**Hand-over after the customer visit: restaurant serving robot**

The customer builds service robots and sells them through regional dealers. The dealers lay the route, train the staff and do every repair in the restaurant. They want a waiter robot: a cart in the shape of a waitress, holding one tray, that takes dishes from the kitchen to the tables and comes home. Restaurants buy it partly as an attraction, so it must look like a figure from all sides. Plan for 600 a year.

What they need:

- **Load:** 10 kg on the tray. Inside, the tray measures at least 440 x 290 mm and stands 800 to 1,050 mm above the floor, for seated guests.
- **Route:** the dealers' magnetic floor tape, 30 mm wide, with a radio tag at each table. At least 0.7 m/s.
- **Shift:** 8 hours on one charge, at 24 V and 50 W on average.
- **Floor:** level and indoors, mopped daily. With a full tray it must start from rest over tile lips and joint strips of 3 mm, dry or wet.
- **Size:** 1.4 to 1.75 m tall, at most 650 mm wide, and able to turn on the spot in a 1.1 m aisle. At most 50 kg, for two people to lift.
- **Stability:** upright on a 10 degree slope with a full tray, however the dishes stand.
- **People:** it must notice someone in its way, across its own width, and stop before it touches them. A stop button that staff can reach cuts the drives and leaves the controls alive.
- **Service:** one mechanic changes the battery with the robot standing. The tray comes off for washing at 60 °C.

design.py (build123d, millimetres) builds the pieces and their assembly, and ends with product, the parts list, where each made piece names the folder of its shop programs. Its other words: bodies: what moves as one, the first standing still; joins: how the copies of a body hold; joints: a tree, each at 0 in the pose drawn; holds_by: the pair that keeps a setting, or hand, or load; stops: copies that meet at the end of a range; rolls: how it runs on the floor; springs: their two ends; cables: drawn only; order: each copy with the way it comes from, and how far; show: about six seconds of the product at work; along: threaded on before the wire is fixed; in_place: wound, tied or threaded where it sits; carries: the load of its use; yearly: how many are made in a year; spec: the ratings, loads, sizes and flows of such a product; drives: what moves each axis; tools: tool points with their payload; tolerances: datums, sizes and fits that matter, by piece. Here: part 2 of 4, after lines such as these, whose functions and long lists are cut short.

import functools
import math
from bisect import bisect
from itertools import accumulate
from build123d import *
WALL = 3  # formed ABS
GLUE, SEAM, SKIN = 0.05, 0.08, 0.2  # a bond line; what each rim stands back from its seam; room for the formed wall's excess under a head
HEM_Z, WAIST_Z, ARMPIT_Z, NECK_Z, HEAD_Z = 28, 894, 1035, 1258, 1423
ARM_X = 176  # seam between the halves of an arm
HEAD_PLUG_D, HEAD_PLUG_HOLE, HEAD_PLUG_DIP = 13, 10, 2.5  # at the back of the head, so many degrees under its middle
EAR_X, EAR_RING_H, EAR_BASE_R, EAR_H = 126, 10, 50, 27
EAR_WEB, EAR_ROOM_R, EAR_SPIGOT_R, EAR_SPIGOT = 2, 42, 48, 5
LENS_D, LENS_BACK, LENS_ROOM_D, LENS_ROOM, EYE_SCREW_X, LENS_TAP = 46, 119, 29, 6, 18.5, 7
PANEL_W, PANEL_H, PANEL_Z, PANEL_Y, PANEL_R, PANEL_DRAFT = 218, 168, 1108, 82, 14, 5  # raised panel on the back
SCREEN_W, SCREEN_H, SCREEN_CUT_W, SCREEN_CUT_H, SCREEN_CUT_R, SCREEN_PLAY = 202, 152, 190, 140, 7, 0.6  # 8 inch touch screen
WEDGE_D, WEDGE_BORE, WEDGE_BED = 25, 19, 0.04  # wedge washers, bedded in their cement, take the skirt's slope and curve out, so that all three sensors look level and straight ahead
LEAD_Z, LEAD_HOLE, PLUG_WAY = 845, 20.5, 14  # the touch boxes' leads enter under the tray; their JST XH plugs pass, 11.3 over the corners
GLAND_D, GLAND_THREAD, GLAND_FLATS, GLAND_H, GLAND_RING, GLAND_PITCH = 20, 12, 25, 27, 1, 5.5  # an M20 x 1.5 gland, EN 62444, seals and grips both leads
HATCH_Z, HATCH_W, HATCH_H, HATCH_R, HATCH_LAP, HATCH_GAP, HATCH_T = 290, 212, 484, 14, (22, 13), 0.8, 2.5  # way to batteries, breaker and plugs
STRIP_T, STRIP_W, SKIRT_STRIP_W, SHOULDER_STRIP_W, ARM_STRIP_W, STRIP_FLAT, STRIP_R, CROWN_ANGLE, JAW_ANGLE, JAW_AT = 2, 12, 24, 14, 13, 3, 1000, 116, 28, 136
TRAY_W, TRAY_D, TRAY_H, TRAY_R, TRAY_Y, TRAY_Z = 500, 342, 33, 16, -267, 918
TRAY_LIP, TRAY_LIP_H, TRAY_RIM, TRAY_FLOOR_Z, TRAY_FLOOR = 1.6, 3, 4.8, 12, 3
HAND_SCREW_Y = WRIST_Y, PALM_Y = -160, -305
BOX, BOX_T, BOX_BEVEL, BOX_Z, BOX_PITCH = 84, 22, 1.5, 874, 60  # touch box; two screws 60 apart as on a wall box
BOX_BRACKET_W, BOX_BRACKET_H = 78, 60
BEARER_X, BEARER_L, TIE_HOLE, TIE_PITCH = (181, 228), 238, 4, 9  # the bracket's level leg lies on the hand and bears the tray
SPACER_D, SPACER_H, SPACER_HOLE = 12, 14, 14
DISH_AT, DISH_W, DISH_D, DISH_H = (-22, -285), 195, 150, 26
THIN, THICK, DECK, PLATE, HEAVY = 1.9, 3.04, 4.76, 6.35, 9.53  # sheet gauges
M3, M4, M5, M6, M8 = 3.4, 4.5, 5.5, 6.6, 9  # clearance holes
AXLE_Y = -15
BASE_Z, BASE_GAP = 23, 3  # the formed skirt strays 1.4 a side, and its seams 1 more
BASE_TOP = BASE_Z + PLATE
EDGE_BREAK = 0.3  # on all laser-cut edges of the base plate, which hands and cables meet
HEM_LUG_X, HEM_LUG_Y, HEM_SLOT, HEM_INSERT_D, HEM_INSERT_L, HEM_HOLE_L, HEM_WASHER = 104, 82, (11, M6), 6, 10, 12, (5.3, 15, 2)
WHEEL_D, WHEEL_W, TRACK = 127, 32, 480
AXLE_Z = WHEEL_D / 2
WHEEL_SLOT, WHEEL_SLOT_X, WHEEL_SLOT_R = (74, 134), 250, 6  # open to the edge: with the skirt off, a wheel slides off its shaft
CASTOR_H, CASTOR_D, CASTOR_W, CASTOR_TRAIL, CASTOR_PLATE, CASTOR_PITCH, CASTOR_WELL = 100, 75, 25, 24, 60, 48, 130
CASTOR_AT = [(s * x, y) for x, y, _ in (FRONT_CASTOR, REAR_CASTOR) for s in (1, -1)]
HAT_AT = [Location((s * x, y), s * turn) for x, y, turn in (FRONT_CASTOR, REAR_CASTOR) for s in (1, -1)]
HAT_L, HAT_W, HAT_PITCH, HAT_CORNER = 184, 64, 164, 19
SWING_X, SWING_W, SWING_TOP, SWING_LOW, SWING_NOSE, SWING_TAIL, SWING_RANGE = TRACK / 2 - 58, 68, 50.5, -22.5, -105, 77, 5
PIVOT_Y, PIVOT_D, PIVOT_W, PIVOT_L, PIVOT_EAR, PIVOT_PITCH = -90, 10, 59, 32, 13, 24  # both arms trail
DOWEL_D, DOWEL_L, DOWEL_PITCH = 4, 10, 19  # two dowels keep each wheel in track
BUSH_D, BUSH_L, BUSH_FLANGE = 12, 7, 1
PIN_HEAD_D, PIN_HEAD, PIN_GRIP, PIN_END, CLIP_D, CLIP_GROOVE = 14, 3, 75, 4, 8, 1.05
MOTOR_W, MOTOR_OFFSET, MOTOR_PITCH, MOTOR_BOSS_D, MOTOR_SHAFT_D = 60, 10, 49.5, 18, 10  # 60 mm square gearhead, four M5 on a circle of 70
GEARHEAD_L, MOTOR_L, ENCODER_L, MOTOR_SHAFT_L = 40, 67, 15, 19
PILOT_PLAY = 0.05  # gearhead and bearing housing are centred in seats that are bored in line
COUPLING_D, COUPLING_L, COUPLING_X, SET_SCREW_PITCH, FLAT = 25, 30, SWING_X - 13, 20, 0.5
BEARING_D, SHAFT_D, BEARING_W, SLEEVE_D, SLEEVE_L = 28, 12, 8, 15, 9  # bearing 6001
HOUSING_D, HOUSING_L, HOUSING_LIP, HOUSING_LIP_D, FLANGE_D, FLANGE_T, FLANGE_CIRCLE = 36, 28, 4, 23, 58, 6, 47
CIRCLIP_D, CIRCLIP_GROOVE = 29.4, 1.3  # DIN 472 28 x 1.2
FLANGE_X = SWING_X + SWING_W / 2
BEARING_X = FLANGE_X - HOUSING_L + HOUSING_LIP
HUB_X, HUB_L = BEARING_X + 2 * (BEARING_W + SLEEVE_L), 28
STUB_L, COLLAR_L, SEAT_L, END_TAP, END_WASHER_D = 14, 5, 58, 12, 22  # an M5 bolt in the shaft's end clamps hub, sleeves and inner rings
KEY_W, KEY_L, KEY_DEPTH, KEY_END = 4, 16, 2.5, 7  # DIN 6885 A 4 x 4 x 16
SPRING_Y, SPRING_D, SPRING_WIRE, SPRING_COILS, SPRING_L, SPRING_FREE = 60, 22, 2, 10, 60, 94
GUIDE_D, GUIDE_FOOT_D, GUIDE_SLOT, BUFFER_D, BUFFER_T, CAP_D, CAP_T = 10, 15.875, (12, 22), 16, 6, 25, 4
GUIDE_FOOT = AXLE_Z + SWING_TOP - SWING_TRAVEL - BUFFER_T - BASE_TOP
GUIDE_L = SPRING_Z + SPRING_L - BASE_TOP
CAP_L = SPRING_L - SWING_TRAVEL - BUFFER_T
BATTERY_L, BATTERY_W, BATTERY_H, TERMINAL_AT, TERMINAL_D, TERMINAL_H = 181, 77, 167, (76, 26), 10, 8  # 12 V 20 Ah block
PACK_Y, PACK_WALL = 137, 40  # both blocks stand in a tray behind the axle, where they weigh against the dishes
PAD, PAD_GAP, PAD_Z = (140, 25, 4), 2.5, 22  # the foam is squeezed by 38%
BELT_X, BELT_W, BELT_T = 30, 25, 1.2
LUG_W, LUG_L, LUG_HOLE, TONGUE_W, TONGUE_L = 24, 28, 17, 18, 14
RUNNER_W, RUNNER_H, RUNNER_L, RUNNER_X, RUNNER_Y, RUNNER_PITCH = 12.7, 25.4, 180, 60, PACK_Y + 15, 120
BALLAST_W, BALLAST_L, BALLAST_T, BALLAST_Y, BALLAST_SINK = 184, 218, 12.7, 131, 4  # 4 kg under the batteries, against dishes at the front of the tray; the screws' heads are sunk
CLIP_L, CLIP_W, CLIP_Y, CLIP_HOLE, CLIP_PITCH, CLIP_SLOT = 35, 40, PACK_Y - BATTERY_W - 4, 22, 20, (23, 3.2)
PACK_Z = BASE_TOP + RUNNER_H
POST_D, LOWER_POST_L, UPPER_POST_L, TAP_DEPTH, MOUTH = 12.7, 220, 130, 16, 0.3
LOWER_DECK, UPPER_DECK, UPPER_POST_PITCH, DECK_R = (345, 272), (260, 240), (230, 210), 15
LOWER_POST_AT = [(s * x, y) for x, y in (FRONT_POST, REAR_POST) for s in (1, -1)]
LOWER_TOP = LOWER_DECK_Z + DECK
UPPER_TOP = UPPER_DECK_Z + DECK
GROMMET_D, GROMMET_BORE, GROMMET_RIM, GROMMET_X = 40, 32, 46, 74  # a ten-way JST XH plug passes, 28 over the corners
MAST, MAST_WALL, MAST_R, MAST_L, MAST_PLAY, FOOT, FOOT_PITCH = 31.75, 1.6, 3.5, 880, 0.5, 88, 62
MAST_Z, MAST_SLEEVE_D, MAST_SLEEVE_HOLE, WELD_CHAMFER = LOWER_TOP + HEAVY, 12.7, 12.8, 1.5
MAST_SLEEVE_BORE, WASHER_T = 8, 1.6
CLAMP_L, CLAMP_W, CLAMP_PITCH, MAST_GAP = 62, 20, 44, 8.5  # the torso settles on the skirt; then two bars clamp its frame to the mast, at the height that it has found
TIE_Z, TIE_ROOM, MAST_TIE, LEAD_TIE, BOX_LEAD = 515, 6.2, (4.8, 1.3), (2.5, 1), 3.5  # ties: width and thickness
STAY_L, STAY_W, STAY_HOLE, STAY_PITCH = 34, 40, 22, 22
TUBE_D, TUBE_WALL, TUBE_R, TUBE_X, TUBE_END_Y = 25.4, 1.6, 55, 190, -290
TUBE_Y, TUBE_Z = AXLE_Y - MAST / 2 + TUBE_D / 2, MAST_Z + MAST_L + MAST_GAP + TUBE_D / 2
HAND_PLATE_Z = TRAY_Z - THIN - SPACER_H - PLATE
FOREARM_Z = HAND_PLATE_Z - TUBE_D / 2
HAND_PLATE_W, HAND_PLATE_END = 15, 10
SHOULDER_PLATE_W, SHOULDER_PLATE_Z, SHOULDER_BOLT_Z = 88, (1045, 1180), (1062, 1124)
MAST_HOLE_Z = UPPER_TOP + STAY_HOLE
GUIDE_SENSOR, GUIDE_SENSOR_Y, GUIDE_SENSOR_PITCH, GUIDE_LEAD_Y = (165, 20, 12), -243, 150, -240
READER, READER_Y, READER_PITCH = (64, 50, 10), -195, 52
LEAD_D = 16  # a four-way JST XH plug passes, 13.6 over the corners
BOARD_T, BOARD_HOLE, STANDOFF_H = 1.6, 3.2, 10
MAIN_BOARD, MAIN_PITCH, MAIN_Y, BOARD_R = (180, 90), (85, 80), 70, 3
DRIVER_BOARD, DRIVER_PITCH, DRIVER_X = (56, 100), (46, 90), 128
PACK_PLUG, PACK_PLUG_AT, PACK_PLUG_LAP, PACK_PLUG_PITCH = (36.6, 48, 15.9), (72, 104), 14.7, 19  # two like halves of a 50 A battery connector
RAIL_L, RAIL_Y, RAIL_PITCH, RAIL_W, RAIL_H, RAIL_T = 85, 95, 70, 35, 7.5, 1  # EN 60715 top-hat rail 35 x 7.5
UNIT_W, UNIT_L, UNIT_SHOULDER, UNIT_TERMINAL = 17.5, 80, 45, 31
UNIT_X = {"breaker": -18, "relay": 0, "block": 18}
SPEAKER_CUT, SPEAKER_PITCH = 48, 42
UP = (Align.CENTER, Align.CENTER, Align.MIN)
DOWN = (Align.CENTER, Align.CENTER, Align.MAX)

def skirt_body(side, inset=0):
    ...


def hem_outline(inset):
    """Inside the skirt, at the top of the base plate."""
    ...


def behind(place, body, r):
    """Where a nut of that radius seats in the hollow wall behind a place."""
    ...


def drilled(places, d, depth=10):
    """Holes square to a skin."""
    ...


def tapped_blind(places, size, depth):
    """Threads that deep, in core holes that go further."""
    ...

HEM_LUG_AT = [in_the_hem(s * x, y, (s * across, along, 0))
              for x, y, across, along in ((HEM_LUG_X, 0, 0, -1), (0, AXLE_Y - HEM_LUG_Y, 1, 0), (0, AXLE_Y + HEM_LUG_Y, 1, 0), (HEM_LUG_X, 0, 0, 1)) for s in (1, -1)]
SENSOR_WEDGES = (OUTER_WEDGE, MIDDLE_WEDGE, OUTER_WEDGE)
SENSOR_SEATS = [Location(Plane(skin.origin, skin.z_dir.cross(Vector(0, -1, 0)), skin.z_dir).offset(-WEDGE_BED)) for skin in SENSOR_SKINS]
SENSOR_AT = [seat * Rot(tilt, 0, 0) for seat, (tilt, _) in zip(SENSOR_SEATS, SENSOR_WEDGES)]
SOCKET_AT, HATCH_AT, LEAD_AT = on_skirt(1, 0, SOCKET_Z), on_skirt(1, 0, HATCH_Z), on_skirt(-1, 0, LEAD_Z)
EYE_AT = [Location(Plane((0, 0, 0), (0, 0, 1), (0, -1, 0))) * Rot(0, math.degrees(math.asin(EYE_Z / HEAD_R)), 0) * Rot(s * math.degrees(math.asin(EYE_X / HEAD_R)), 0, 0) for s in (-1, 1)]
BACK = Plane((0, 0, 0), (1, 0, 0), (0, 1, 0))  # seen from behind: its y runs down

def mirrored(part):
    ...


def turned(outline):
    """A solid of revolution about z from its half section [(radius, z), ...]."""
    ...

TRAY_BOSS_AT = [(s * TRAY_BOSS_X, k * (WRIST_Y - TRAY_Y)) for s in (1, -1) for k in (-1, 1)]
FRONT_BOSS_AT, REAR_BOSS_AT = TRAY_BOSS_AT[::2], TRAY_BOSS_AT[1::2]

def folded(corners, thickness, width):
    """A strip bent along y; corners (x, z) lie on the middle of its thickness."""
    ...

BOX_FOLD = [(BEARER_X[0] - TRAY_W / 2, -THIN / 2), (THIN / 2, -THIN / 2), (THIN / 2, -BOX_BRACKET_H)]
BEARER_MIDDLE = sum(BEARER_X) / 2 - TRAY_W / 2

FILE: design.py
def make_box_bracket():
    """From the tray's lower edge; it has the holes of both hands."""
    with BuildPart() as bracket:
        folded(BOX_FOLD, THIN, BOX_BRACKET_W)
        fillet(bracket.edges().filter_by(Axis.X).group_by(Axis.Z)[0], 5)
        with BuildSketch():
            with Locations((BEARER_MIDDLE, 0)):
                RectangleRounded(BEARER_X[1] - BEARER_X[0], BEARER_L, 5)
        extrude(amount=-THIN)
        drilled([Pos(TUBE_X - TRAY_W / 2, s * (y - TRAY_Y)) for y in HAND_SCREW_Y for s in (-1, 1)], M5)
        drilled([Pos(x - TRAY_W / 2, y) for x, y in TRAY_BOSS_AT[:2]], M5)  # wide, for the spread of the arms
        drilled([Pos(BEARER_MIDDLE, s * TIE_PITCH / 2) for s in (-1, 1)], TIE_HOLE)
        drilled([Location((0, s * BOX_PITCH / 2, BOX_Z - TRAY_Z), (0, 90, 0)) for s in (-1, 1)], M4)
        drilled([Location((0, 0, BOX_Z - TRAY_Z), (0, 90, 0))], PLUG_WAY)
    return bracket.part


def make_tray_spacer():
    with BuildPart() as spacer:
        Cylinder(SPACER_D / 2, SPACER_H, align=UP)
        chamfer(spacer.edges().filter_by(GeomType.CIRCLE), 0.5)
        Hole(M5 / 2)
    return spacer.part


def make_dish():
    with BuildPart() as dish:
        for mode, wall in ((Mode.ADD, 0), (Mode.SUBTRACT, 4)):
            for share, z in ((0.55, wall), (0.82, DISH_H * 0.42 + wall * 0.8), (1, DISH_H)):
                with BuildSketch(Plane.XY.offset(z)):
                    RectangleRounded(DISH_W * share - 2 * wall, DISH_D * share - 2 * wall, 30 - 16 * share - wall)
            loft(mode=mode)
    return dish.part


# ================================================================ chassis
def grid(pitch, at=(0, 0)):
    return [(at[0] + i * pitch[0] / 2, at[1] + j * pitch[1] / 2) for i in (-1, 1) for j in (-1, 1)]


def both_sides(points):
    """The places on the left, then the same on the right."""
    return [(s * x, y) for s in (1, -1) for x, y in points]


def holes(places, d):
    with Locations(*places):
        Hole(d / 2)


def on_hats(points):
    """Those places on each castor bracket."""
    return [tuple((hat * Pos(x, y)).position)[:2] for hat in HAT_AT for x, y in points]


HAT_SCREW_AT = on_hats(both_sides([(HAT_PITCH / 2, 0)]))
PIVOT_SCREW_AT = both_sides([(SWING_X + s * PIVOT_PITCH / 2, PIVOT_Y) for s in (-1, 1)])
DOWEL_AT = both_sides([(SWING_X, PIVOT_Y + s * DOWEL_PITCH / 2) for s in (-1, 1)])
CLIP_SCREW_AT = both_sides([(CLIP_PITCH / 2, CLIP_Y + CLIP_HOLE)])
RUNNER_SCREW_AT = grid((2 * RUNNER_X, RUNNER_PITCH), (0, RUNNER_Y))
LUG_SCREW_Y = PACK_Y + BATTERY_W + LUG_HOLE
GUIDE_AT = both_sides([(SWING_X, SPRING_Y)])
GUIDE_SENSOR_SCREW_AT = [(s * GUIDE_SENSOR_PITCH / 2, GUIDE_SENSOR_Y) for s in (-1, 1)]
READER_SCREW_AT = [(s * READER_PITCH / 2, READER_Y) for s in (-1, 1)]
BASE_TAPS = {6: HAT_SCREW_AT + PIVOT_SCREW_AT, 5: CLIP_SCREW_AT, 4: GUIDE_SENSOR_SCREW_AT + READER_SCREW_AT}


def base_blank():
    with BuildPart() as plate:
        with BuildSketch() as outline:
            add(Pos(0, -AXLE_Y) * hem_outline(BASE_GAP))
            with GridLocations(2 * WHEEL_SLOT_X, 0, 2, 1):
                RectangleRounded(*WHEEL_SLOT, WHEEL_SLOT_R, mode=Mode.SUBTRACT)
            fillet(outline.vertices().filter_by(lambda v: abs(v.X) > WHEEL_SLOT_X), WHEEL_SLOT_R)
            with Locations(*CASTOR_AT):
                Circle(CASTOR_WELL / 2, mode=Mode.SUBTRACT)
            with Locations(*[Pos(0, -AXLE_Y) * place for place in HEM_LUG_AT]):
                SlotOverall(*HEM_SLOT, mode=Mode.SUBTRACT)
        extrude(amount=PLATE, dir=(0, 0, 1))
        holes(LOWER_POST_AT + GUIDE_AT + RUNNER_SCREW_AT, M6)
        holes([(0, GUIDE_LEAD_Y), (0, READER_Y)], LEAD_D)
        holes(DOWEL_AT, DOWEL_D)
        for d, places in BASE_TAPS.items():
            holes(places, d)
    return plate.part


def cut_rims(face):
    """The outline of a face of the base plate and its openings, but for the threads and dowel holes."""
    return [face.outer_wire(), *[wire for wire in face.inner_wires() if round(wire.length / math.pi, 1) >= M6]]


def make_base_plate():
    with BuildPart() as plate:
        add(base_blank())
        chamfer([edge for face in plate.faces().filter_by(Plane.XY) for rim in cut_rims(face) for edge in rim.edges()], EDGE_BREAK)
    return plate.part


def hat(span, height, length, t):
    """Corners of a hat section that is span wide and height high inside."""
    x, z = (span + t) / 2, height + t / 2
    return [(-length / 2, t / 2), (-x, t / 2), (-x, z), (x, z), (x, t / 2), (length / 2, t / 2)]


HAT_FOLD = hat(CASTOR_WELL, CASTOR_H - BASE_TOP, HAT_L, THICK)


def make_castor_bracket():
    with BuildPart() as bracket:
        folded(HAT_FOLD, THICK, HAT_W)
        uprights = bracket.edges().filter_by(Axis.Z).group_by(Axis.X)
        chamfer(uprights[0] + uprights[-1], HAT_CORNER)
        holes([(s * HAT_PITCH / 2, 0) for s in (-1, 1)], M6)
        holes(grid((CASTOR_PITCH, CASTOR_PITCH)), M6)
    return bracket.part


def angle(length, t):
    """Corners of an angle whose back stands at x = 0."""
    return [(length, t / 2), (t / 2, t / 2), (t / 2, length)]


def round_tips(part, r):
    """Rounds the free corners of an angle."""
    fillet(part.edges().filter_by(Axis.Z).group_by(Axis.X)[-1] + part.edges().filter_by(Axis.X).group_by(Axis.Z)[-1], r)


CLIP_FOLD, STAY_FOLD = angle(CLIP_L, THIN), angle(STAY_L, THICK)


def make_battery_clip():
    """Takes the tongue of the battery tray, and holds its front end down."""
    with BuildPart() as clip:
        folded(CLIP_FOLD, THIN, CLIP_W)
        round_tips(clip, 4)
        holes([(CLIP_HOLE, s * CLIP_PITCH / 2) for s in (-1, 1)], M5)
        with BuildSketch(Plane.YZ):
            with Locations((0, RUNNER_H + THIN / 2)):
                SlotOverall(*CLIP_SLOT)
        extrude(amount=THIN, mode=Mode.SUBTRACT)
    return clip.part


def make_mast_stay():
    with BuildPart() as stay:
        folded(STAY_FOLD, THICK, STAY_W)
        round_tips(stay, 4)
        holes([(STAY_HOLE, s * STAY_PITCH / 2) for s in (-1, 1)], M5)  # wide, to be set against the mast
        drilled([Location((0, 0, STAY_HOLE), (0, 90, 0))], M6)
    return stay.part


def channel(width, web, tips, t):
    x = (width - t) / 2
    return [(-x, tips), (-x, web), (x, web), (x, tips)]


PACK_FOLD = channel(BATTERY_L + 2 * (PAD_GAP + THIN), THIN / 2, PACK_WALL, THIN)


def make_battery_tray():
    """With the two screws in its lugs out and the plug pulled, it slides out through the hatch."""
    with BuildPart() as tray:
        folded(PACK_FOLD, THIN, 2 * BATTERY_W)
        with BuildSketch():
            with Locations((0, -BATTERY_W)):
                SlotOverall(2 * TONGUE_L, TONGUE_W, rotation=90)
            with Locations(*both_sides([(RUNNER_X, BATTERY_W)])):
                RectangleRounded(LUG_W, 2 * LUG_L, 8)
        extrude(amount=THIN)
        holes(both_sides([(RUNNER_X, LUG_SCREW_Y - PACK_Y)]), M6)
    return tray.part


RUNNER_TAP_AT = [*[Location((0, s * RUNNER_PITCH / 2, 0), (180, 0, 0)) for s in (-1, 1)], Pos(0, LUG_SCREW_Y - RUNNER_Y, RUNNER_H)]


def make_battery_runner():
    """Lifts the battery tray over the hatch's sill."""
    with BuildPart() as runner:
        Box(RUNNER_W, RUNNER_L, RUNNER_H, align=UP)
        tapped_blind(RUNNER_TAP_AT, 6, TAP_DEPTH)
    return runner.part


def make_ballast_plate():
    """Hangs under the base plate, on the screws of the battery runners."""
    with BuildPart() as plate:
        with BuildSketch():
            RectangleRounded(BALLAST_W, BALLAST_L, 8)
        extrude(amount=-BALLAST_T)
        rims = plate.edges().group_by(Axis.Z)
        chamfer(rims[0] + rims[-1], EDGE_BREAK)
        with Locations(*[Location((x, y - BALLAST_Y, -BALLAST_T), (180, 0, 0)) for x, y in RUNNER_SCREW_AT]):
            CounterBoreHole(M6 / 2, 6, BALLAST_SINK)
    return plate.part


SWING_FOLD = channel(SWING_W, SWING_TOP + THICK / 2, SWING_LOW, THICK)
MOTOR_SCREW_AT = grid((MOTOR_PITCH, MOTOR_PITCH), (0, MOTOR_OFFSET))
FLANGE_SCREW_AT = grid((FLANGE_CIRCLE / math.sqrt(2),) * 2)


def make_left_swing_arm():
    """From the wheel's axis; the motor is on the leg at -x, the bearings on the other."""
    with BuildPart() as arm:
        folded(SWING_FOLD, THICK, -2 * SWING_NOSE)
        with BuildSketch(Plane.YZ) as side:
            top = SWING_TOP + 2 * THICK
            Polygon((SWING_NOSE, top), (SWING_NOSE, -15), (-36, SWING_LOW), (36, SWING_LOW), (SWING_TAIL, 22), (SWING_TAIL, top), align=None)
            fillet(side.vertices().filter_by(lambda v: v.Y < SWING_TOP), 10)
        extrude(amount=SWING_W, both=True, mode=Mode.INTERSECT)
        with BuildSketch(Plane.YZ):
            Circle(MOTOR_BOSS_D / 2)
            with Locations(*MOTOR_SCREW_AT):
                Circle(M5 / 2)
        extrude(amount=-SWING_W, mode=Mode.SUBTRACT)
        with BuildSketch(Plane.YZ):
            Circle(HOUSING_D / 2)
            with Locations(*FLANGE_SCREW_AT):
                Circle(M4 / 2)
        extrude(amount=SWING_W, mode=Mode.SUBTRACT)
        drilled([Location((0, PIVOT_Y, 0), (0, 90, 0))], BUSH_D, SWING_W)
        with BuildSketch(Plane.XY.offset(SWING_TOP)):
            with Locations((0, SPRING_Y)):
                SlotOverall(GUIDE_SLOT[1], GUIDE_SLOT[0], rotation=90)
        extrude(amount=THICK, mode=Mode.SUBTRACT)
    return arm.part


def make_right_swing_arm():
    return mirrored(make_left_swing_arm())


PIVOT_Z = AXLE_Z - BASE_TOP
PIVOT_FOLD = channel(PIVOT_W, THICK / 2, PIVOT_Z + PIVOT_EAR, THICK)
PIVOT_DOWEL_AT = [(0, s * DOWEL_PITCH / 2) for s in (-1, 1)]


def make_pivot_bracket():
    with BuildPart() as bracket:
        folded(PIVOT_FOLD, THICK, PIVOT_L)
        fillet(bracket.edges().filter_by(Axis.X).group_by(Axis.Z)[-1], PIVOT_EAR)
        holes([(s * PIVOT_PITCH / 2, 0) for s in (-1, 1)], M6)
        holes(PIVOT_DOWEL_AT, DOWEL_D)
        drilled([Location((0, 0, PIVOT_Z), (0, 90, 0))], PIVOT_D, PIVOT_W)
    return bracket.part


# half sections (radius, z) of the turned pieces
PIN_R, PIN_L = PIVOT_D / 2 - 0.025, PIN_GRIP + CLIP_GROOVE + PIN_END
PIN_OUTLINE = [(PIN_HEAD_D / 2 - 0.5, -PIN_HEAD), (PIN_HEAD_D / 2, 0.5 - PIN_HEAD), (PIN_HEAD_D / 2, 0), (PIN_R, 0), (PIN_R, PIN_L - 0.8), (PIN_R - 0.8, PIN_L)]
SHAFT_R = SHAFT_D / 2
SHAFT_OUTLINE = [(SHAFT_R - 0.5, -COLLAR_L - STUB_L), (SHAFT_R, 0.5 - COLLAR_L - STUB_L), (SHAFT_R, -COLLAR_L), (SLEEVE_D / 2, -COLLAR_L), (SLEEVE_D / 2, 0), (SHAFT_R, 0),
                 (SHAFT_R, SEAT_L - 0.5), (SHAFT_R - 0.5, SEAT_L)]
HOUSING_R = (HOUSING_D - PILOT_PLAY) / 2
HOUSING_OUTLINE = [(HOUSING_R - 0.8, -HOUSING_L), (HOUSING_R, 0.8 - HOUSING_L), (HOUSING_R, 0), (FLANGE_D / 2, 0), (FLANGE_D / 2, FLANGE_T - 0.5), (FLANGE_D / 2 - 0.5, FLANGE_T)]
HOUSING_BORE = [(BEARING_D / 2 + 0.5, FLANGE_T), (BEARING_D / 2, FLANGE_T - 0.5), (BEARING_D / 2, HOUSING_LIP - HOUSING_L), (HOUSING_LIP_D / 2, HOUSING_LIP - HOUSING_L), (HOUSING_LIP_D / 2, -HOUSING_L)]
CIRCLIP_Z = HOUSING_LIP - HOUSING_L + 2 * BEARING_W + SLEEVE_L + 0.1
GUIDE_R = GUIDE_D / 2 - 0.05
GUIDE_OUTLINE = [(GUIDE_FOOT_D / 2 - 0.5, 0), (GUIDE_FOOT_D / 2, 0.5), (GUIDE_FOOT_D / 2, GUIDE_FOOT), (GUIDE_R, GUIDE_FOOT), (GUIDE_R, GUIDE_L - 0.5), (GUIDE_R - 0.5, GUIDE_L)]
CAP_OUTLINE = [(BUFFER_D / 2 - 0.5, -CAP_L), (BUFFER_D / 2, 0.5 - CAP_L), (BUFFER_D / 2, 0), (CAP_D / 2, 0), (CAP_D / 2, CAP_T - 0.5), (CAP_D / 2 - 0.5, CAP_T)]


def solid_round(outline):
    return turned([(0, outline[0][1]), *outline, (0, outline[-1][1])])


def groove(z, width, inner, outer):
    turned_out = Solid.make_cylinder(outer / 2, width) - Solid.make_cylinder(inner / 2, width)
    add(Pos(0, 0, z) * turned_out, mode=Mode.SUBTRACT)


def tapped_end(place, size=6, depth=TAP_DEPTH):
    """A countersunk thread in the end of a turned piece."""
    tapped_blind([place], size, depth)
    with Locations(place):
        Cone(0, size / 2 + MOUTH, size / 2 + MOUTH, align=DOWN, mode=Mode.SUBTRACT)


def tapped_ends(length):
    """M6 in both ends of a post."""
    tapped_end(Rot(180, 0, 0))
    tapped_end(Pos(0, 0, length))


def make_pivot_pin():
    with BuildPart() as pin:
        solid_round(PIN_OUTLINE)
        groove(PIN_GRIP, CLIP_GROOVE, CLIP_D, 2 * PIVOT_D)
    return pin.part


KEY_Z = SEAT_L - KEY_END - KEY_L / 2
SHAFT_FLAT_Z, SHAFT_FLAT_L = COUPLING_X + SET_SCREW_PITCH / 2 - BEARING_X, 8


def make_wheel_shaft():
    """From the collar that the inner bearing stands on; keyway and flat face +x."""
    with BuildPart() as shaft:
        solid_round(SHAFT_OUTLINE)
        tapped_end(Pos(0, 0, SEAT_L), 5, END_TAP)
        with BuildSketch(Plane.YZ.offset(SHAFT_R)):
            with Locations((0, KEY_Z)):
                SlotOverall(KEY_L, KEY_W, rotation=90)
        extrude(amount=-KEY_DEPTH, mode=Mode.SUBTRACT)
        with Locations((SHAFT_R, 0, SHAFT_FLAT_Z)):
            Box(2 * FLAT, SHAFT_D, SHAFT_FLAT_L, mode=Mode.SUBTRACT)
    return shaft.part


def make_wheel_washer():
    with BuildPart() as washer:
        Cylinder(END_WASHER_D / 2, THICK, align=UP)
        Hole(M5 / 2)
    return washer.part


def make_bearing_housing():
    """From the face that seats on the swing arm."""
    with BuildPart() as housing:
        turned(HOUSING_OUTLINE + HOUSING_BORE)
        groove(CIRCLIP_Z, CIRCLIP_GROOVE, HOUSING_LIP_D, CIRCLIP_D)
        with Locations(*FLANGE_SCREW_AT):
            Cylinder(M4 / 2, FLANGE_T, align=UP, mode=Mode.SUBTRACT)
    return housing.part


SLEEVE_BORE = SHAFT_D + 0.1


def make_shaft_sleeve():
    with BuildPart() as sleeve:
        Cylinder(SLEEVE_D / 2, SLEEVE_L, align=UP)
        Hole(SLEEVE_BORE / 2)
    return sleeve.part


def make_spring_post():
    with BuildPart() as post:
        solid_round(GUIDE_OUTLINE)
        tapped_ends(GUIDE_L)
    return post.part


CAP_BORE = GUIDE_D + 0.2


def make_spring_cap():
    with BuildPart() as cap:
        solid_round(CAP_OUTLINE)
        Cylinder(CAP_BORE / 2, CAP_L, align=DOWN, mode=Mode.SUBTRACT)
        Hole(M6 / 2)
    return cap.part


def make_suspension_spring():
    with BuildPart() as spring:
        Cylinder(SPRING_D / 2, SPRING_L, align=UP)
        Hole(SPRING_D / 2 - SPRING_WIRE)
    return spring.part


def deck_post(length):
    with BuildPart() as post:
        Cylinder(POST_D / 2, length, align=UP)
        chamfer(post.edges().filter_by(GeomType.CIRCLE), 0.5)
        tapped_ends(length)
    return post.part


def make_lower_post():
    return deck_post(LOWER_POST_L)


def make_upper_post():
    return deck_post(UPPER_POST_L)


GROMMET_AT = [(s * GROMMET_X, 0) for s in (1, -1)]
DRIVER_SCREW_AT = both_sides(grid(DRIVER_PITCH, (DRIVER_X, 0)))
RAIL_SCREW_AT = [(s * RAIL_PITCH / 2, RAIL_Y) for s in (-1, 1)]
MAIN_HOLES = [(i * MAIN_PITCH[0], j * MAIN_PITCH[1] / 2) for i in (-1, 0, 1) for j in (-1, 1)]
MAIN_SCREW_AT = [(x, y + MAIN_Y) for x, y in MAIN_HOLES]
STAY_SCREW_AT = [(s * STAY_PITCH / 2, -MAST / 2 - STAY_HOLE) for s in (-1, 1)]
PACK_PLUG_SCREW_AT = [(PACK_PLUG_AT[0] + s * PACK_PLUG_PITCH / 2, PACK_PLUG_AT[1]) for s in (-1, 1)]
LOWER_DECK_TAPS, UPPER_DECK_TAPS = {3: DRIVER_SCREW_AT + PACK_PLUG_SCREW_AT, 4: RAIL_SCREW_AT}, {3: MAIN_SCREW_AT, 4: STAY_SCREW_AT}

def make_lower_deck():
    with BuildPart() as deck:
        with BuildSketch():
            RectangleRounded(*LOWER_DECK, DECK_R)
        extrude(amount=DECK)
        holes(LOWER_POST_AT + grid(UPPER_POST_PITCH), M6)
        holes(grid((FOOT_PITCH, FOOT_PITCH)), M8)
        holes(GROMMET_AT, GROMMET_D)
        for d, places in LOWER_DECK_TAPS.items():
            holes(places, d)
    return deck.part


def make_upper_deck():
    with BuildPart() as deck:
        with BuildSketch():
            RectangleRounded(*UPPER_DECK, DECK_R)
            RectangleRounded(MAST + 2 * MAST_PLAY, MAST + 2 * MAST_PLAY, MAST_R, mode=Mode.SUBTRACT)
        extrude(amount=DECK)
        holes(grid(UPPER_POST_PITCH), M6)
        holes(GROMMET_AT, GROMMET_D)
        for d, places in UPPER_DECK_TAPS.items():
            holes(places, d)
    return deck.part


def make_mast_foot():
    with BuildPart() as foot:
        with BuildSketch():
            RectangleRounded(FOOT, FOOT, 10)
        extrude(amount=HEAVY)
        holes(grid((FOOT_PITCH, FOOT_PITCH)), 8)  # M8
    return foot.part


def make_mast():
    with BuildPart() as mast:
        with BuildSketch():
            RectangleRounded(MAST, MAST, MAST_R)
            RectangleRounded(MAST - 2 * MAST_WALL, MAST - 2 * MAST_WALL, MAST_R - MAST_WALL, mode=Mode.SUBTRACT)
        extrude(amount=MAST_L)
        drilled([Location((0, 0, MAST_HOLE_Z - MAST_Z), (90, 0, 0))], MAST_SLEEVE_HOLE, MAST)
    return mast.part


def make_mast_sleeve():
    """Welded through the mast, so that a screw doesn't crush it."""
    with BuildPart() as sleeve:
        Cylinder(MAST_SLEEVE_D / 2, MAST, align=UP)
        chamfer(sleeve.edges().filter_by(GeomType.CIRCLE), WELD_CHAMFER)
        Hole(MAST_SLEEVE_BORE / 2)
    return sleeve.part


def make_mast_clamp():
    """Its screws pass beside the mast, and are tightened to 2.5 N m: the four press with 8 kN, and hold 1.2 kN by friction."""
    with BuildPart() as clamp:
        with BuildSketch():
            RectangleRounded(CLAMP_L, CLAMP_W, 4)
        extrude(amount=HEAVY)
        holes(both_sides([(CLAMP_PITCH / 2, 0)]), M6)
    return clamp.part


# from the middle of the shoulders: hand, elbow and shoulder on each side
TUBE_PATH = [(s * TUBE_X, y, z) for s in (-1, 1) for y, z in [(TUBE_END_Y - TUBE_Y, FOREARM_Z - TUBE_Z), (0, FOREARM_Z - TUBE_Z), (0, 0)][::-s]]
WRIST_HOLE_AT = [Pos(s * TUBE_X, WRIST_Y - TUBE_Y, HAND_PLATE_Z - TUBE_Z) for s in (-1, 1)]


def make_arm_tube():
    with BuildPart() as tube:
        with BuildLine() as path:
            FilletPolyline(*TUBE_PATH, radius=TUBE_R)
        with BuildSketch(Plane(TUBE_PATH[0], z_dir=(0, 1, 0))):
            Circle(TUBE_D / 2)
            Circle(TUBE_D / 2 - TUBE_WALL, mode=Mode.SUBTRACT)
        sweep(path=path.wire())
        drilled(WRIST_HOLE_AT, M6, 2 * TUBE_D)
    return tube.part


SHOULDER_PLATE_H = SHOULDER_PLATE_Z[1] - SHOULDER_PLATE_Z[0]
SHOULDER_TAP_AT = both_sides([(CLAMP_PITCH / 2, z - SHOULDER_PLATE_Z[0]) for z in SHOULDER_BOLT_Z])


def make_shoulder_plate():
    with BuildPart() as plate:
        with BuildSketch() as outline:
            Trapezoid(SHOULDER_PLATE_W, SHOULDER_PLATE_H, 85, rotation=180, align=(Align.CENTER, Align.MAX))
            fillet(outline.vertices(), 6)
        extrude(amount=HEAVY)
        holes(SHOULDER_TAP_AT, 6)  # M6
    return plate.part


HAND_PITCH = WRIST_Y - PALM_Y
HAND_TAP_AT = [(0, s * HAND_PITCH / 2) for s in (-1, 1)]


def make_hand_plate():
    with BuildPart() as plate:
        with BuildSketch():
            SlotOverall(HAND_PITCH + 2 * HAND_PLATE_END, HAND_PLATE_W, rotation=90)
        extrude(amount=PLATE)
        holes(HAND_TAP_AT, 5)  # M5
    return plate.part


# ================================================================ boards
def board(size, places):
    with BuildPart() as bare:
        with BuildSketch():
            RectangleRounded(*size, BOARD_R)
        extrude(amount=BOARD_T)
        holes(places, BOARD_HOLE)
    return bare.part


def make_main_board():
    return board(MAIN_BOARD, MAIN_HOLES)


def make_driver_board():
    return board(DRIVER_BOARD, grid(DRIVER_PITCH))


def make_eye_board():
    with BuildPart() as bare:
        Cylinder(LENS_D / 2, BOARD_T, align=UP)
        holes([(s * EYE_SCREW_X, 0) for s in (-1, 1)], BOARD_HOLE)
    return bare.part


# ================================================================ bought parts, to their catalogue sizes
def hexagon(flats, z, height, mode=Mode.ADD):
    with BuildSketch(Plane.XY.offset(z), mode=Mode.PRIVATE) as section:
        RegularPolygon(flats / 2, 6, major_radius=False)
    return extrude(section.sketch, height, mode=mode)


def annulus(bore, outside, height, z=0):
    with BuildPart() as part:
        with Locations((0, 0, z)):
            Cylinder(outside / 2, height, align=UP)
            Hole(bore / 2)
    return part.part


KEY_FLATS = {3: 2, 4: 2.5, 5: 3, 6: 4, 8: 5}


def make_button_screw(d, length):
    """ISO 7380"""
    r, h = {3: 2.85, 4: 3.8, 5: 4.75, 6: 5.25, 8: 7}[d], 0.55 * d
    with BuildPart() as screw:
        solid_round([(0.39 * d, -length), (d / 2, 0.11 * d - length), (d / 2, 0), (r, 0), (r, 0.15 * h), (0.9 * r, 0.4 * h), (0.42 * r, h)])
        hexagon(KEY_FLATS[d], h, -0.6 * h, Mode.SUBTRACT)
    return screw.part


def make_cap_screw(d, length):
    """ISO 4762"""
    r = {4: 3.5, 5: 4.25, 6: 5}[d]
    with BuildPart() as screw:
        solid_round([(0.39 * d, -length), (d / 2, 0.11 * d - length), (d / 2, 0), (r, 0), (r, 0.9 * d), (r - 0.08 * d, d)])
        hexagon(d - 1, d, -0.55 * d, Mode.SUBTRACT)
    return screw.part


def make_set_screw(length):
    """ISO 4026 M4"""
    with BuildPart() as screw:
        solid_round([(1.25, -length), (2, 0.75 - length), (2, 0)])
        hexagon(2, 0, -2, Mode.SUBTRACT)
    return screw.part


def make_hexagon_bolt(length):
    """ISO 4017 M5"""
    with BuildPart() as bolt:
        solid_round([(1.9, -length), (2.5, 0.6 - length), (2.5, 0)])
        hexagon(8, 0, 3.5)
    return bolt.part


def make_dowel():
    """ISO 2338"""
    with BuildPart() as dowel:
        Cylinder(DOWEL_D / 2, DOWEL_L, align=UP)
        chamfer(dowel.edges().filter_by(GeomType.CIRCLE), 0.4)
    return dowel.part


def make_nut(d, flats, height, z=0):
    with BuildPart() as nut:
        hexagon(flats, z, height)
        Hole(d / 2)
    return nut.part


def make_lock_nut(d):
    """ISO 10511"""
    flats, body, height = {4: (7, 3.2, 5), 5: (8, 4.7, 6.2), 6: (10, 5.2, 7)}[d]
    with BuildPart() as nut:
        hexagon(flats, 0, body)
        with Locations((0, 0, body)):
            Cone(0.47 * flats, 0.4 * flats, height - body, align=UP)
        Hole(d / 2)
    return nut.part


def make_cable_tie(width, thickness, round_x, round_y, r):
    """Drawn tight round what it holds, its head toward +y."""
    with BuildPart() as tie:
        with BuildSketch():
            RectangleRounded(round_x + 2 * thickness, round_y + 2 * thickness, r + thickness)
            RectangleRounded(round_x, round_y, r, mode=Mode.SUBTRACT)
        extrude(amount=width / 2, both=True)
        with Locations((0, round_y / 2, 0)):
            Box(1.7 * width, 1.2 * width, 1.7 * width, align=(Align.CENTER, Align.MIN, Align.CENTER))
    return tie.part


def make_standoff():
    with BuildPart() as standoff:
        hexagon(5.5, 0, STANDOFF_H)
        Cylinder(1.5, 6, align=DOWN)
        drilled([Pos(0, 0, STANDOFF_H)], 3, 6)
    return standoff.part


def make_rivet_nut():
    """As set in the skirt's wall."""
    with BuildPart() as nut:
        turned([(2, -9), (3, -9), (3, -WALL - 1.8), (4, -WALL - 1.2), (4, -WALL - 0.1), (3, -WALL - 0.1), (3, 0), (4.5, 0), (4.5, HATCH_GAP - 0.05), (2, HATCH_GAP - 0.05)])
    return nut.part


def make_grommet(hole, bore, outside, panel):
    """Push-in type, with a tapered lip behind the panel, whose outer face is z = 0."""
    r, lip = hole / 2, -panel - 0.1
    with BuildPart() as grommet:
        turned([(bore / 2, 2), (outside / 2, 2), (outside / 2, 0), (r, 0), (r, lip), (r + 0.8, lip), (r - 0.5, lip - 3), (bore / 2, lip - 3)])
        fillet(grommet.edges().group_by(Axis.Z)[-1], 0.8)
    return grommet.part


GLAND_SEAL_D, GLAND_SEAL_Z = 17, (8, 22)


def make_gland():
    """From the panel's outer face."""
    r = GLAND_D / 2
    with BuildPart() as gland:
        solid_round([(r - 0.7, -GLAND_THREAD), (r, 0.7 - GLAND_THREAD), (r, 7.5), (12, 7.5), (12, GLAND_H)])
        fillet(gland.edges().group_by(Axis.Z)[-1], 4.5)
        hexagon(GLAND_FLATS, GLAND_RING, 5.5)
        hexagon(GLAND_FLATS, 7.5, 10)
        Hole(PLUG_WAY / 2)
        groove(GLAND_SEAL_Z[0], GLAND_SEAL_Z[1] - GLAND_SEAL_Z[0], BOX_LEAD, GLAND_SEAL_D)
    return gland.part


def make_gland_seal():
    """It is slit to each hole, and goes on the leads behind their plugs."""
    with BuildPart() as seal:
        solid_round([(GLAND_SEAL_D / 2, z) for z in GLAND_SEAL_Z])
        holes(both_sides([(GLAND_PITCH / 2, 0)]), BOX_LEAD)
    return seal.part


def make_head_plug():
    """Four fingers snap in behind the wall."""
    r = HEAD_PLUG_HOLE / 2
    with BuildPart() as plug:
        solid_round([(r - 0.55, -9), (r + 0.35, -WALL - 0.9), (r - 0.05, -WALL - SKIN), (r - 0.05, 0), (HEAD_PLUG_D / 2, 0), (HEAD_PLUG_D / 2, 1.6)])
        fillet(plug.edges().group_by(Axis.Z)[-1], 1.2)
        Cylinder(r - 1.1, 9, align=DOWN, mode=Mode.SUBTRACT)
        with Locations((0, 0, -0.8)):
            for turn in (0, 90):
                Box(HEAD_PLUG_D, 1.4, 9, rotation=(0, 0, turn), align=DOWN, mode=Mode.SUBTRACT)
    return plug.part


def make_pivot_bush():
    with BuildPart() as bush:
        turned([(PIVOT_D / 2 + 0.02, BUSH_FLANGE), (9, BUSH_FLANGE), (9, 0), (BUSH_D / 2, 0), (BUSH_D / 2, BUSH_FLANGE - BUSH_L + 0.8), (BUSH_D / 2 - 0.4, BUSH_FLANGE - BUSH_L), (PIVOT_D / 2 + 0.02, BUSH_FLANGE - BUSH_L)])
    return bush.part


def make_e_clip():
    with BuildPart() as clip:
        add(annulus(CLIP_D, 16, 1))
        with Locations((0, -8, 0)):
            Box(6.6, 16, 3, mode=Mode.SUBTRACT)
    return clip.part


def make_bore_circlip():
    with BuildPart() as clip:
        add(annulus(CIRCLIP_D - 5.8, CIRCLIP_D, 1.2))
        with Locations((0, -CIRCLIP_D / 2, 0)):
            Box(5.4, 12, 3, mode=Mode.SUBTRACT)
    return clip.part


def make_key():
    with BuildPart() as key:
        with BuildSketch():
            SlotOverall(KEY_L, KEY_W)
        extrude(amount=KEY_W)
    return key.part


def make_motor_case():
    """From the gearhead's face, on the output's axis; the motor stands off toward +y."""
    with BuildPart() as case:
        with BuildSketch():
            with Locations((0, MOTOR_OFFSET)):
                RectangleRounded(MOTOR_W, MOTOR_W, 4)
            with Locations(*MOTOR_SCREW_AT):
                Circle(M5 / 2, mode=Mode.SUBTRACT)
        extrude(amount=-GEARHEAD_L)
        with Locations((0, MOTOR_OFFSET, -GEARHEAD_L)):
            Cylinder(MOTOR_W / 2, MOTOR_L, align=DOWN)
            Cylinder(22, MOTOR_L + ENCODER_L, align=DOWN)  # cap over the Hall encoder
        Cylinder((MOTOR_BOSS_D - PILOT_PLAY) / 2, 3, align=UP)
        chamfer(case.edges().group_by(Axis.Z)[-1], 0.4)
        Cylinder(MOTOR_SHAFT_D / 2 + 0.05, 30, mode=Mode.SUBTRACT)
    return case.part


def make_motor_shaft():
    with BuildPart() as shaft:
        solid_round([(MOTOR_SHAFT_D / 2, -14.9), (MOTOR_SHAFT_D / 2, MOTOR_SHAFT_L - 0.5), (MOTOR_SHAFT_D / 2 - 0.5, MOTOR_SHAFT_L)])
        with Locations((0, -MOTOR_SHAFT_D / 2, MOTOR_SHAFT_L)):
            Box(MOTOR_SHAFT_D, 2 * FLAT, 2 * (MOTOR_SHAFT_L - 5), mode=Mode.SUBTRACT)
    return shaft.part


def make_coupling():
    """The set screws lie toward -y."""
    end = COUPLING_L / 2
    with BuildPart() as coupling:
        turned([(MOTOR_SHAFT_D / 2, -end), (COUPLING_D / 2, -end), (COUPLING_D / 2, -4), (COUPLING_D / 2 - 0.5, -4), (COUPLING_D / 2 - 0.5, 4), (COUPLING_D / 2, 4),
                (COUPLING_D / 2, end), (SHAFT_R, end), (SHAFT_R, 0), (MOTOR_SHAFT_D / 2, 0)])
        drilled([Location((0, -COUPLING_D / 2, s * SET_SCREW_PITCH / 2), (90, 0, 0)) for s in (-1, 1)], 4, COUPLING_D / 2)
    return coupling.part


RIM_R = 50


def make_wheel_centre():
    """From the middle of the tread; the keyway lies toward -y."""
    hub, rim = HUB_L / 2, WHEEL_W / 2 - 1
    with BuildPart() as centre:
        turned([(SHAFT_R + 0.01, -hub), (14, -hub), (15, -3), (RIM_R - 5, -3), (RIM_R - 4, -rim), (RIM_R, -rim), (RIM_R, rim), (RIM_R - 4, rim), (RIM_R - 5, 3), (15, 3), (14, hub), (SHAFT_R + 0.01, hub)])
        with PolarLocations(30, 6):
            Hole(9)
        with Locations((0, -SHAFT_R, 0)):
            Box(KEY_W, 3.6, HUB_L, mode=Mode.SUBTRACT)
    return centre.part


def make_wheel_tyre():
    with BuildPart() as tyre:
        Cylinder(WHEEL_D / 2, WHEEL_W)
        fillet(tyre.edges().filter_by(GeomType.CIRCLE), 6)
        Hole(RIM_R)
    return tyre.part


CASTOR_AXLE = Location((-CASTOR_TRAIL, 0, CASTOR_D / 2 - CASTOR_H), (90, 0, 0))


def make_castor_plate():
    with BuildPart() as plate:
        with BuildSketch():
            RectangleRounded(CASTOR_PLATE, CASTOR_PLATE, 5)
        extrude(amount=-2)
        holes(grid((CASTOR_PITCH, CASTOR_PITCH)), 6.2)
        solid_round([(4.5, -14), (5.8, -12.1), (4, -12.1), (4, -5.9), (18.4, -5.9), (14.4, -2)])  # upper race and king pin
    return plate.part


def make_castor_fork():
    with BuildPart() as fork:
        with BuildSketch(Plane.YZ):
            with Locations((0, -10 - CASTOR_H)):
                RectangleRounded(CASTOR_W + 8, 2 * CASTOR_H, 5)
                RectangleRounded(CASTOR_W + 4, 2 * CASTOR_H - 4, 3, mode=Mode.SUBTRACT)
        extrude(amount=CASTOR_D, both=True)
        with BuildSketch(Plane.XZ) as side:
            low = CASTOR_D / 2 - CASTOR_H - 8
            Polygon((20, -10), (-20, -10), (-CASTOR_TRAIL - 10, low), (6 - CASTOR_TRAIL, low), (20, -18), align=None)
            fillet(side.vertices().group_by(Axis.Y)[0], 6)
        extrude(amount=CASTOR_D, both=True, mode=Mode.INTERSECT)
        solid_round([(20, -10), (18.4, -6)])  # lower race
        Cylinder(4.1, 30, mode=Mode.SUBTRACT)
        with Locations(CASTOR_AXLE):
            Cylinder(3, CASTOR_W + 11)
    return fork.part


def make_castor_wheel():
    with BuildPart() as wheel:
        with Locations(CASTOR_AXLE):
            Cylinder(CASTOR_D / 2, CASTOR_W)
            fillet(wheel.edges().filter_by(GeomType.CIRCLE), 6)
            Cylinder(7.4, CASTOR_W + 3.6)
            Cylinder(3.1, 30, mode=Mode.SUBTRACT)
    return wheel.part


def make_battery():
    with BuildPart() as battery:
        with BuildSketch():
            RectangleRounded(BATTERY_L, BATTERY_W, 4)
        extrude(amount=BATTERY_H)
        with Locations(*[(s * TERMINAL_AT[0], TERMINAL_AT[1], BATTERY_H) for s in (-1, 1)]):
            Box(16, 16, 2 * TERMINAL_H, mode=Mode.SUBTRACT)
            Cylinder(TERMINAL_D / 2, TERMINAL_H, align=DOWN)  # sunk terminals
    return battery.part


def make_terminal_boot():
    r = TERMINAL_D / 2
    with BuildPart() as boot:
        turned([(r - 0.1, -TERMINAL_H), (r + 2, -TERMINAL_H), (r + 2, 1), (3.5, 4), (2.5, 4), (2.5, 0), (r - 0.1, 0)])
    return boot.part


def make_battery_belt():
    """Drawn tight round both blocks and their tray, from the tray's underside; the buckle lies behind."""
    height = THIN + BATTERY_H
    with BuildPart() as belt:
        with BuildSketch(Plane.YZ):
            with Locations((0, height / 2)):
                RectangleRounded(2 * (BATTERY_W + BELT_T), height + 2 * BELT_T, BELT_T)
                Rectangle(2 * BATTERY_W, height, mode=Mode.SUBTRACT)
        extrude(amount=BELT_W / 2, both=True)
        with Locations((0, BATTERY_W, height / 2)):
            Box(BELT_W + 7, 11, 38, align=(Align.CENTER, Align.MIN, Align.CENTER))
    return belt.part


FUSE_HOLDER, FUSE_AT = (30, 32, 14), (-64, 52)


def make_fuse_holder():
    with BuildPart() as holder:
        Box(*FUSE_HOLDER, align=UP)
        fillet(holder.edges().filter_by(Axis.Y), 3)
    return holder.part


def make_battery_plug():
    """From its screw holes; the other half, turned over, laps its nose at +y."""
    width, length, height = PACK_PLUG
    with BuildPart() as plug:
        Box(*PACK_PLUG)
        fillet(plug.edges().filter_by(Axis.Y), 2)
        with Locations((0, length / 2, 0)):
            Box(width, 2 * PACK_PLUG_LAP, height, align=UP, mode=Mode.SUBTRACT)
        holes(both_sides([(PACK_PLUG_PITCH / 2, 0)]), M3)
    return plug.part


def make_battery_pad():
    with BuildPart() as pad:
        Box(*PAD, align=DOWN)
    return pad.part


def flat_sensor(size, pitch):
    """Hangs under z = 0, on two sunk M4 screws."""
    with BuildPart() as case:
        with BuildSketch():
            RectangleRounded(size[0], size[1], 2)
        extrude(amount=-size[2])
        with Locations(*[Location((s * pitch / 2, 0, -size[2]), (180, 0, 0)) for s in (-1, 1)]):
            CounterBoreHole(M4 / 2, 4.2, size[2] - 6)
    return case.part


def make_obstacle_sensor():
    with BuildPart() as sensor:
        solid_round([(7, -42), (9, -38), (9, 0.02), (12.5, 0.02), (12.5, 3), (11, 6), (8.5, 7), (8.5, 6.4)])
    return sensor.part


def make_charging_socket():
    """GX16: the flange lies inside the skirt, the nut outside."""
    with BuildPart() as socket:
        solid_round([(5, -WALL - 12), (8, -WALL - 7.5), (8, -WALL - 2.6), (9.5, -WALL - 2.6), (9.5, -WALL - 0.1), (8, -WALL - 0.1), (8, 11.5 - WALL)])
        drilled([Pos(0, 0, 11.5 - WALL)], 13.2, 9)
        with PolarLocations(3.8, 3):
            Cylinder(1, 10)
    return socket.part


def make_power_button():
    with BuildPart() as button:
        solid_round([(8, -36), (8, -22), (9.5, -22), (9.5, SKIN), (11, SKIN), (11, 0.8), (10, 2)])
        groove(1.4, 1, 14, 16)  # the lit ring
    return button.part


def make_stop_body():
    with BuildPart() as body:
        solid_round([(11, -13), (11, SKIN), (14.75, SKIN), (14.75, 10), (13.75, 11)])
        drilled([Pos(0, 0, 11)], 18.3, 6)
    return body.part


def make_stop_head():
    with BuildPart() as head:
        with Locations((0, 0, 20)):
            Cylinder(15, 19, align=UP)
        fillet(head.edges().group_by(Axis.Z)[-1], 9)
        with Locations((0, 0, 10.2)):
            Cylinder(9, 10, align=UP)
    return head.part


def make_stop_contacts():
    with BuildPart() as contacts:
        with Locations((0, 0, -13)):
            Box(29.5, 29.5, 6, align=DOWN)
            Box(38, 9.7, 34, align=DOWN)
    return contacts.part


def make_screen_case():
    """The bezel seats on the panel; two spring catches hold it from behind, and let go over their ramps when it is prised out."""
    with BuildPart() as case:
        with BuildSketch():
            RectangleRounded(SCREEN_W, SCREEN_H, 8)
        extrude(amount=4)
        fillet(case.edges().group_by(Axis.Z)[-1], 1.5)
        with BuildSketch():
            RectangleRounded(SCREEN_CUT_W, SCREEN_CUT_H, SCREEN_CUT_R)
        extrude(amount=-28)
        with BuildSketch(Plane.XZ):
            edge = SCREEN_CUT_W / 2
            catch = [(edge, 0.25 - WALL), (edge + 1.1, -WALL - 0.85), (edge, -WALL - 7)]
            Polygon(*catch[::-1], *[(-x, z) for x, z in catch], align=None)
        extrude(amount=20, both=True)
        with Locations((0, 0, 4)):
            Box(SCREEN_W - 30, SCREEN_H - 26, 2, align=DOWN, mode=Mode.SUBTRACT)
    return case.part


def make_screen_glass():
    with BuildPart() as glass:
        with Locations((0, 0, 2)):
            Box(SCREEN_W - 32.4, SCREEN_H - 28.4, 1.5, align=UP)
    return glass.part


def make_box_case():
    with BuildPart() as case:
        with BuildSketch():
            RectangleRounded(BOX, BOX, 4)
        extrude(amount=BOX_T)
        chamfer(case.edges().group_by(Axis.Z)[-1], BOX_BEVEL)
        with BuildSketch(Plane.XY.offset(BOX_T)):
            RectangleRounded(BOX - 6, BOX - 6, 2)
        extrude(amount=-2, mode=Mode.SUBTRACT)
        drilled([Pos(s * BOX_PITCH / 2, 0) for s in (-1, 1)], 4, 9)
    return case.part


def make_box_face():
    with BuildPart() as face:
        with BuildSketch(Plane.XY.offset(BOX_T)):
            RectangleRounded(BOX - 6, BOX - 6, 2)
        extrude(amount=-2)
    return face.part


def make_loudspeaker():
    with BuildPart() as speaker:
        with BuildSketch():
            RectangleRounded(52, 52, 5)
        extrude(amount=1)
        solid_round([(20, -32), (20, -18), (22, -18), (23.4, 0), (23.4, 2)])
        with Locations((0, 0, 2)):
            Cone(8, 21, 14, align=DOWN, mode=Mode.SUBTRACT)
        holes(grid((SPEAKER_PITCH, SPEAKER_PITCH)), M3)
    return speaker.part


def make_rail():
    with BuildPart() as rail:
        with BuildSketch(Plane.YZ):
            half = [(13.5, 0), (13.5, RAIL_H - RAIL_T), (RAIL_W / 2, RAIL_H - RAIL_T), (RAIL_W / 2, RAIL_H), (12.5, RAIL_H), (12.5, RAIL_T)]
            Polygon(*half, *[(-y, z) for y, z in half[::-1]], align=None)
        extrude(amount=RAIL_L / 2, both=True)
        holes([(s * RAIL_PITCH / 2, 0) for s in (-1, 1)], M4)
    return rail.part


def rail_unit(height, lever=0):
    """A module that snaps on the rail, whose top is z = 0; its terminals lie in its shoulders."""
    with BuildPart() as unit:
        with BuildSketch(Plane.YZ):
            edge = RAIL_W / 2
            half = [(edge + 0.05, 0), (edge + 0.05, -RAIL_T - 0.05), (edge - 0.6, -RAIL_T - 0.05), (edge + 1, -5), (UNIT_L / 2, -5), (UNIT_L / 2, UNIT_SHOULDER), (22.5, UNIT_SHOULDER), (22.5, height)]
            Polygon(*half, *[(-y, z) for y, z in half[::-1]], align=None)
        extrude(amount=UNIT_W / 2, both=True)
        if lever:
            with Locations((0, 6, height)):
                Box(12, 8, lever, align=UP)
    return unit.part


# ================================================================ where everything stands
def at(points, z, flip=False):
    """Places on the chassis; flipped ones point down."""
    return [Location((x, y + AXLE_Y, z), (180 * flip, 0, 0)) for x, y in points]


def outboard(x, y=0, z=0):
    """A place in a drive unit, with z outward along the axle and y up."""
    return Location(Plane((x, y, z), (0, 1, 0), (1, 0, 0)))


def inboard(x, y=0, z=0):
    return outboard(x, y, z) * Rot(0, 180, 0)


SIDES = ("left", "right")
DRIVES = [Location((0, AXLE_Y, AXLE_Z), (0, 0, a)) for a in (0, 180)]
CASTORS = [place * Rot(0, 0, -90) for place in at(CASTOR_AT, CASTOR_H)]
PIVOTS = [Pos(0, PIVOT_Y, 0) * drive for drive in DRIVES]
PACK = at([(0, PACK_Y)], PACK_Z)[0]
BATTERIES = [PACK * Rot(0, 0, a) * Pos(0, -BATTERY_W / 2, THIN) for a in (0, 180)]
PACK_TOP = PACK * Pos(0, 0, THIN + BATTERY_H)
FUSE = PACK_TOP * Pos(*FUSE_AT)
DECK_PLUG = at([PACK_PLUG_AT], LOWER_TOP + PACK_PLUG[2] / 2)[0]
LEAD_PLUG = DECK_PLUG * Location((0, PACK_PLUG[1] - PACK_PLUG_LAP, 0), (180, 0, 0))
CASTOR_SCREW_AT = on_hats(grid((CASTOR_PITCH, CASTOR_PITCH)))
HEM_LUGS = [Pos(0, 0, BASE_TOP) * place for place in HEM_LUG_AT]
GLAND = LEAD_AT * Pos(0, 0, SKIN - GLUE)
STAY_BOLT, *CLAMPS = (Location((0, AXLE_Y + MAST / 2, z), (-90, 0, 0)) for z in (MAST_HOLE_Z, *SHOULDER_BOLT_Z))
SENSORS = [place * Pos(0, 0, height) for place, (_, height) in zip(SENSOR_AT, SENSOR_WEDGES)]
SENSOR_WALLS = [((behind(seat, skirt_body(-1, WALL), WEDGE_D / 2 / slant + 1).position - seat.position).length - GLUE) / slant
                for seat, (tilt, _) in zip(SENSOR_SEATS, SENSOR_WEDGES) for slant in [math.cos(math.radians(tilt))]]
SENSOR_NUTS = [place * Location((0, 0, -wall - height), (180, 0, 0)) for place, wall, (_, height) in zip(SENSOR_AT, SENSOR_WALLS, SENSOR_WEDGES)]
DRIVERS = at([(s * DRIVER_X, 0) for s in (1, -1)], LOWER_TOP + STANDOFF_H)
MAIN = at([(0, MAIN_Y)], UPPER_TOP + STANDOFF_H)[0]
UNITS = {name: at([(x, RAIL_Y)], LOWER_TOP + RAIL_H)[0] for name, x in UNIT_X.items()}
BOTH_FLANKS = [Rot(0, 0, a) for a in (0, 180)]
ARM_SEAMS, SHOULDER_SEAMS = ([Location((s * x, 0, 0), (0, 0, 90)) for s in (1, -1)] for x in (ARM_X + (ARM_STRIP_W - STRIP_W) / 2, ARM_X - (SHOULDER_STRIP_W - STRIP_W) / 2))  # these strips reach further into the deeper shell
HEAD = Pos(0, 0, HEAD_Z)
EARS = [HEAD * Location(Plane((s * EAR_X, 0, 0), (0, 0.8, -0.6), (s, 0, 0))) for s in (1, -1)]
SPEAKERS = [ear * Pos(0, 0, -EAR_SPIGOT - 1) for ear in EARS]  # behind their rings, within reach through the neck
EYES = [HEAD * eye for eye in EYE_AT]
TRAY = Pos(0, TRAY_Y, TRAY_Z)
UNDER_TRAY = [TRAY * Location((x, y, -THIN), (180, 0, 0)) for x, y in TRAY_BOSS_AT]
ON_TRAY = [TRAY * Pos(x, y, TRAY_FLOOR_Z + TRAY_FLOOR) for x, y in REAR_BOSS_AT]
BRACKETS = [TRAY * Rot(0, 0, a) * Pos(TRAY_W / 2, 0, 0) for a in (0, 180)]
BOXES = [bracket * outboard(THIN, 0, BOX_Z - TRAY_Z) for bracket in BRACKETS]
SCREEN = Location(BACK.offset(PANEL_Y)) * Pos(0, -PANEL_Z)
INSIDE, OUTSIDE = Pos(0, 0, -WALL - 0.1), Pos(0, 0, SKIN)
MOTOR_X = SWING_X - SWING_W / 2
PIN_X = SWING_X + PIN_GRIP / 2
BEARING_XS = (BEARING_X, BEARING_X + BEARING_W + SLEEVE_L)
SET_SCREW_L = 6

if __name__ == "__main__":
    m3x8, m4x8, m4x12, m5x16, m6x16 = (make_button_screw(*size) for size in ((3, 8), (4, 8), (4, 12), (5, 16), (6, 16)))

    def copies(part, places):
        return [place * part for place in places]

    def in_drives(part, *places, about=DRIVES):
        return [drive * place * part for drive in about for place in places]

    assembly = Compound(children=[
        *copies(make_base_plate(), at([(0, 0)], BASE_Z)),  # Base plate
        *copies(make_castor_bracket(), [Pos(0, AXLE_Y, BASE_TOP) * place for place in HAT_AT]),  # Castor bracket
        *copies(make_castor_plate(), [Pos(0, AXLE_Y, CASTOR_H) * place for place in HAT_AT]),  # Castor plate
        *copies(make_castor_fork(), CASTORS),  # Castor fork
        *copies(make_castor_wheel(), CASTORS),  # Castor wheel
        *copies(make_button_screw(6, 14), at(CASTOR_SCREW_AT, CASTOR_H - 2, True)),  # Castor screw
        *copies(make_lock_nut(6), at(CASTOR_SCREW_AT, CASTOR_H + THICK)),  # Castor nut
        *copies(make_button_screw(6, 10), at(HAT_SCREW_AT + PIVOT_SCREW_AT, BASE_TOP + THICK)),  # Bracket screw
        *copies(flat_sensor(GUIDE_SENSOR, GUIDE_SENSOR_PITCH), at([(0, GUIDE_SENSOR_Y)], BASE_Z)),  # Guide sensor
        *copies(flat_sensor(READER, READER_PITCH), at([(0, READER_Y)], BASE_Z)),  # Tag reader
        *copies(m4x12, at(GUIDE_SENSOR_SCREW_AT + READER_SCREW_AT, BASE_Z - 6, True)),  # Sensor screw
        *in_drives(make_pivot_bracket(), Pos(SWING_X, 0, -PIVOT_Z), about=PIVOTS),  # Pivot bracket
        *copies(make_dowel(), at(DOWEL_AT, BASE_Z)),  # Pivot dowel
        *in_drives(make_pivot_pin(), inboard(PIN_X), about=PIVOTS),  # Pivot pin
        *in_drives(make_e_clip(), inboard(PIN_X - PIN_GRIP - 0.02), about=PIVOTS),  # Pivot clip
        Pos(SWING_X, AXLE_Y, AXLE_Z) * make_left_swing_arm(),  # Left swing arm-1
        Pos(-SWING_X, AXLE_Y, AXLE_Z) * make_right_swing_arm(),  # Right swing arm-1
        *in_drives(make_pivot_bush(), outboard(MOTOR_X + THICK), inboard(FLANGE_X - THICK), about=PIVOTS),  # Pivot bush

        *in_drives(make_motor_case(), outboard(MOTOR_X)),  # Gear motor
        *in_drives(make_motor_shaft(), outboard(MOTOR_X)),  # Gear motor shaft
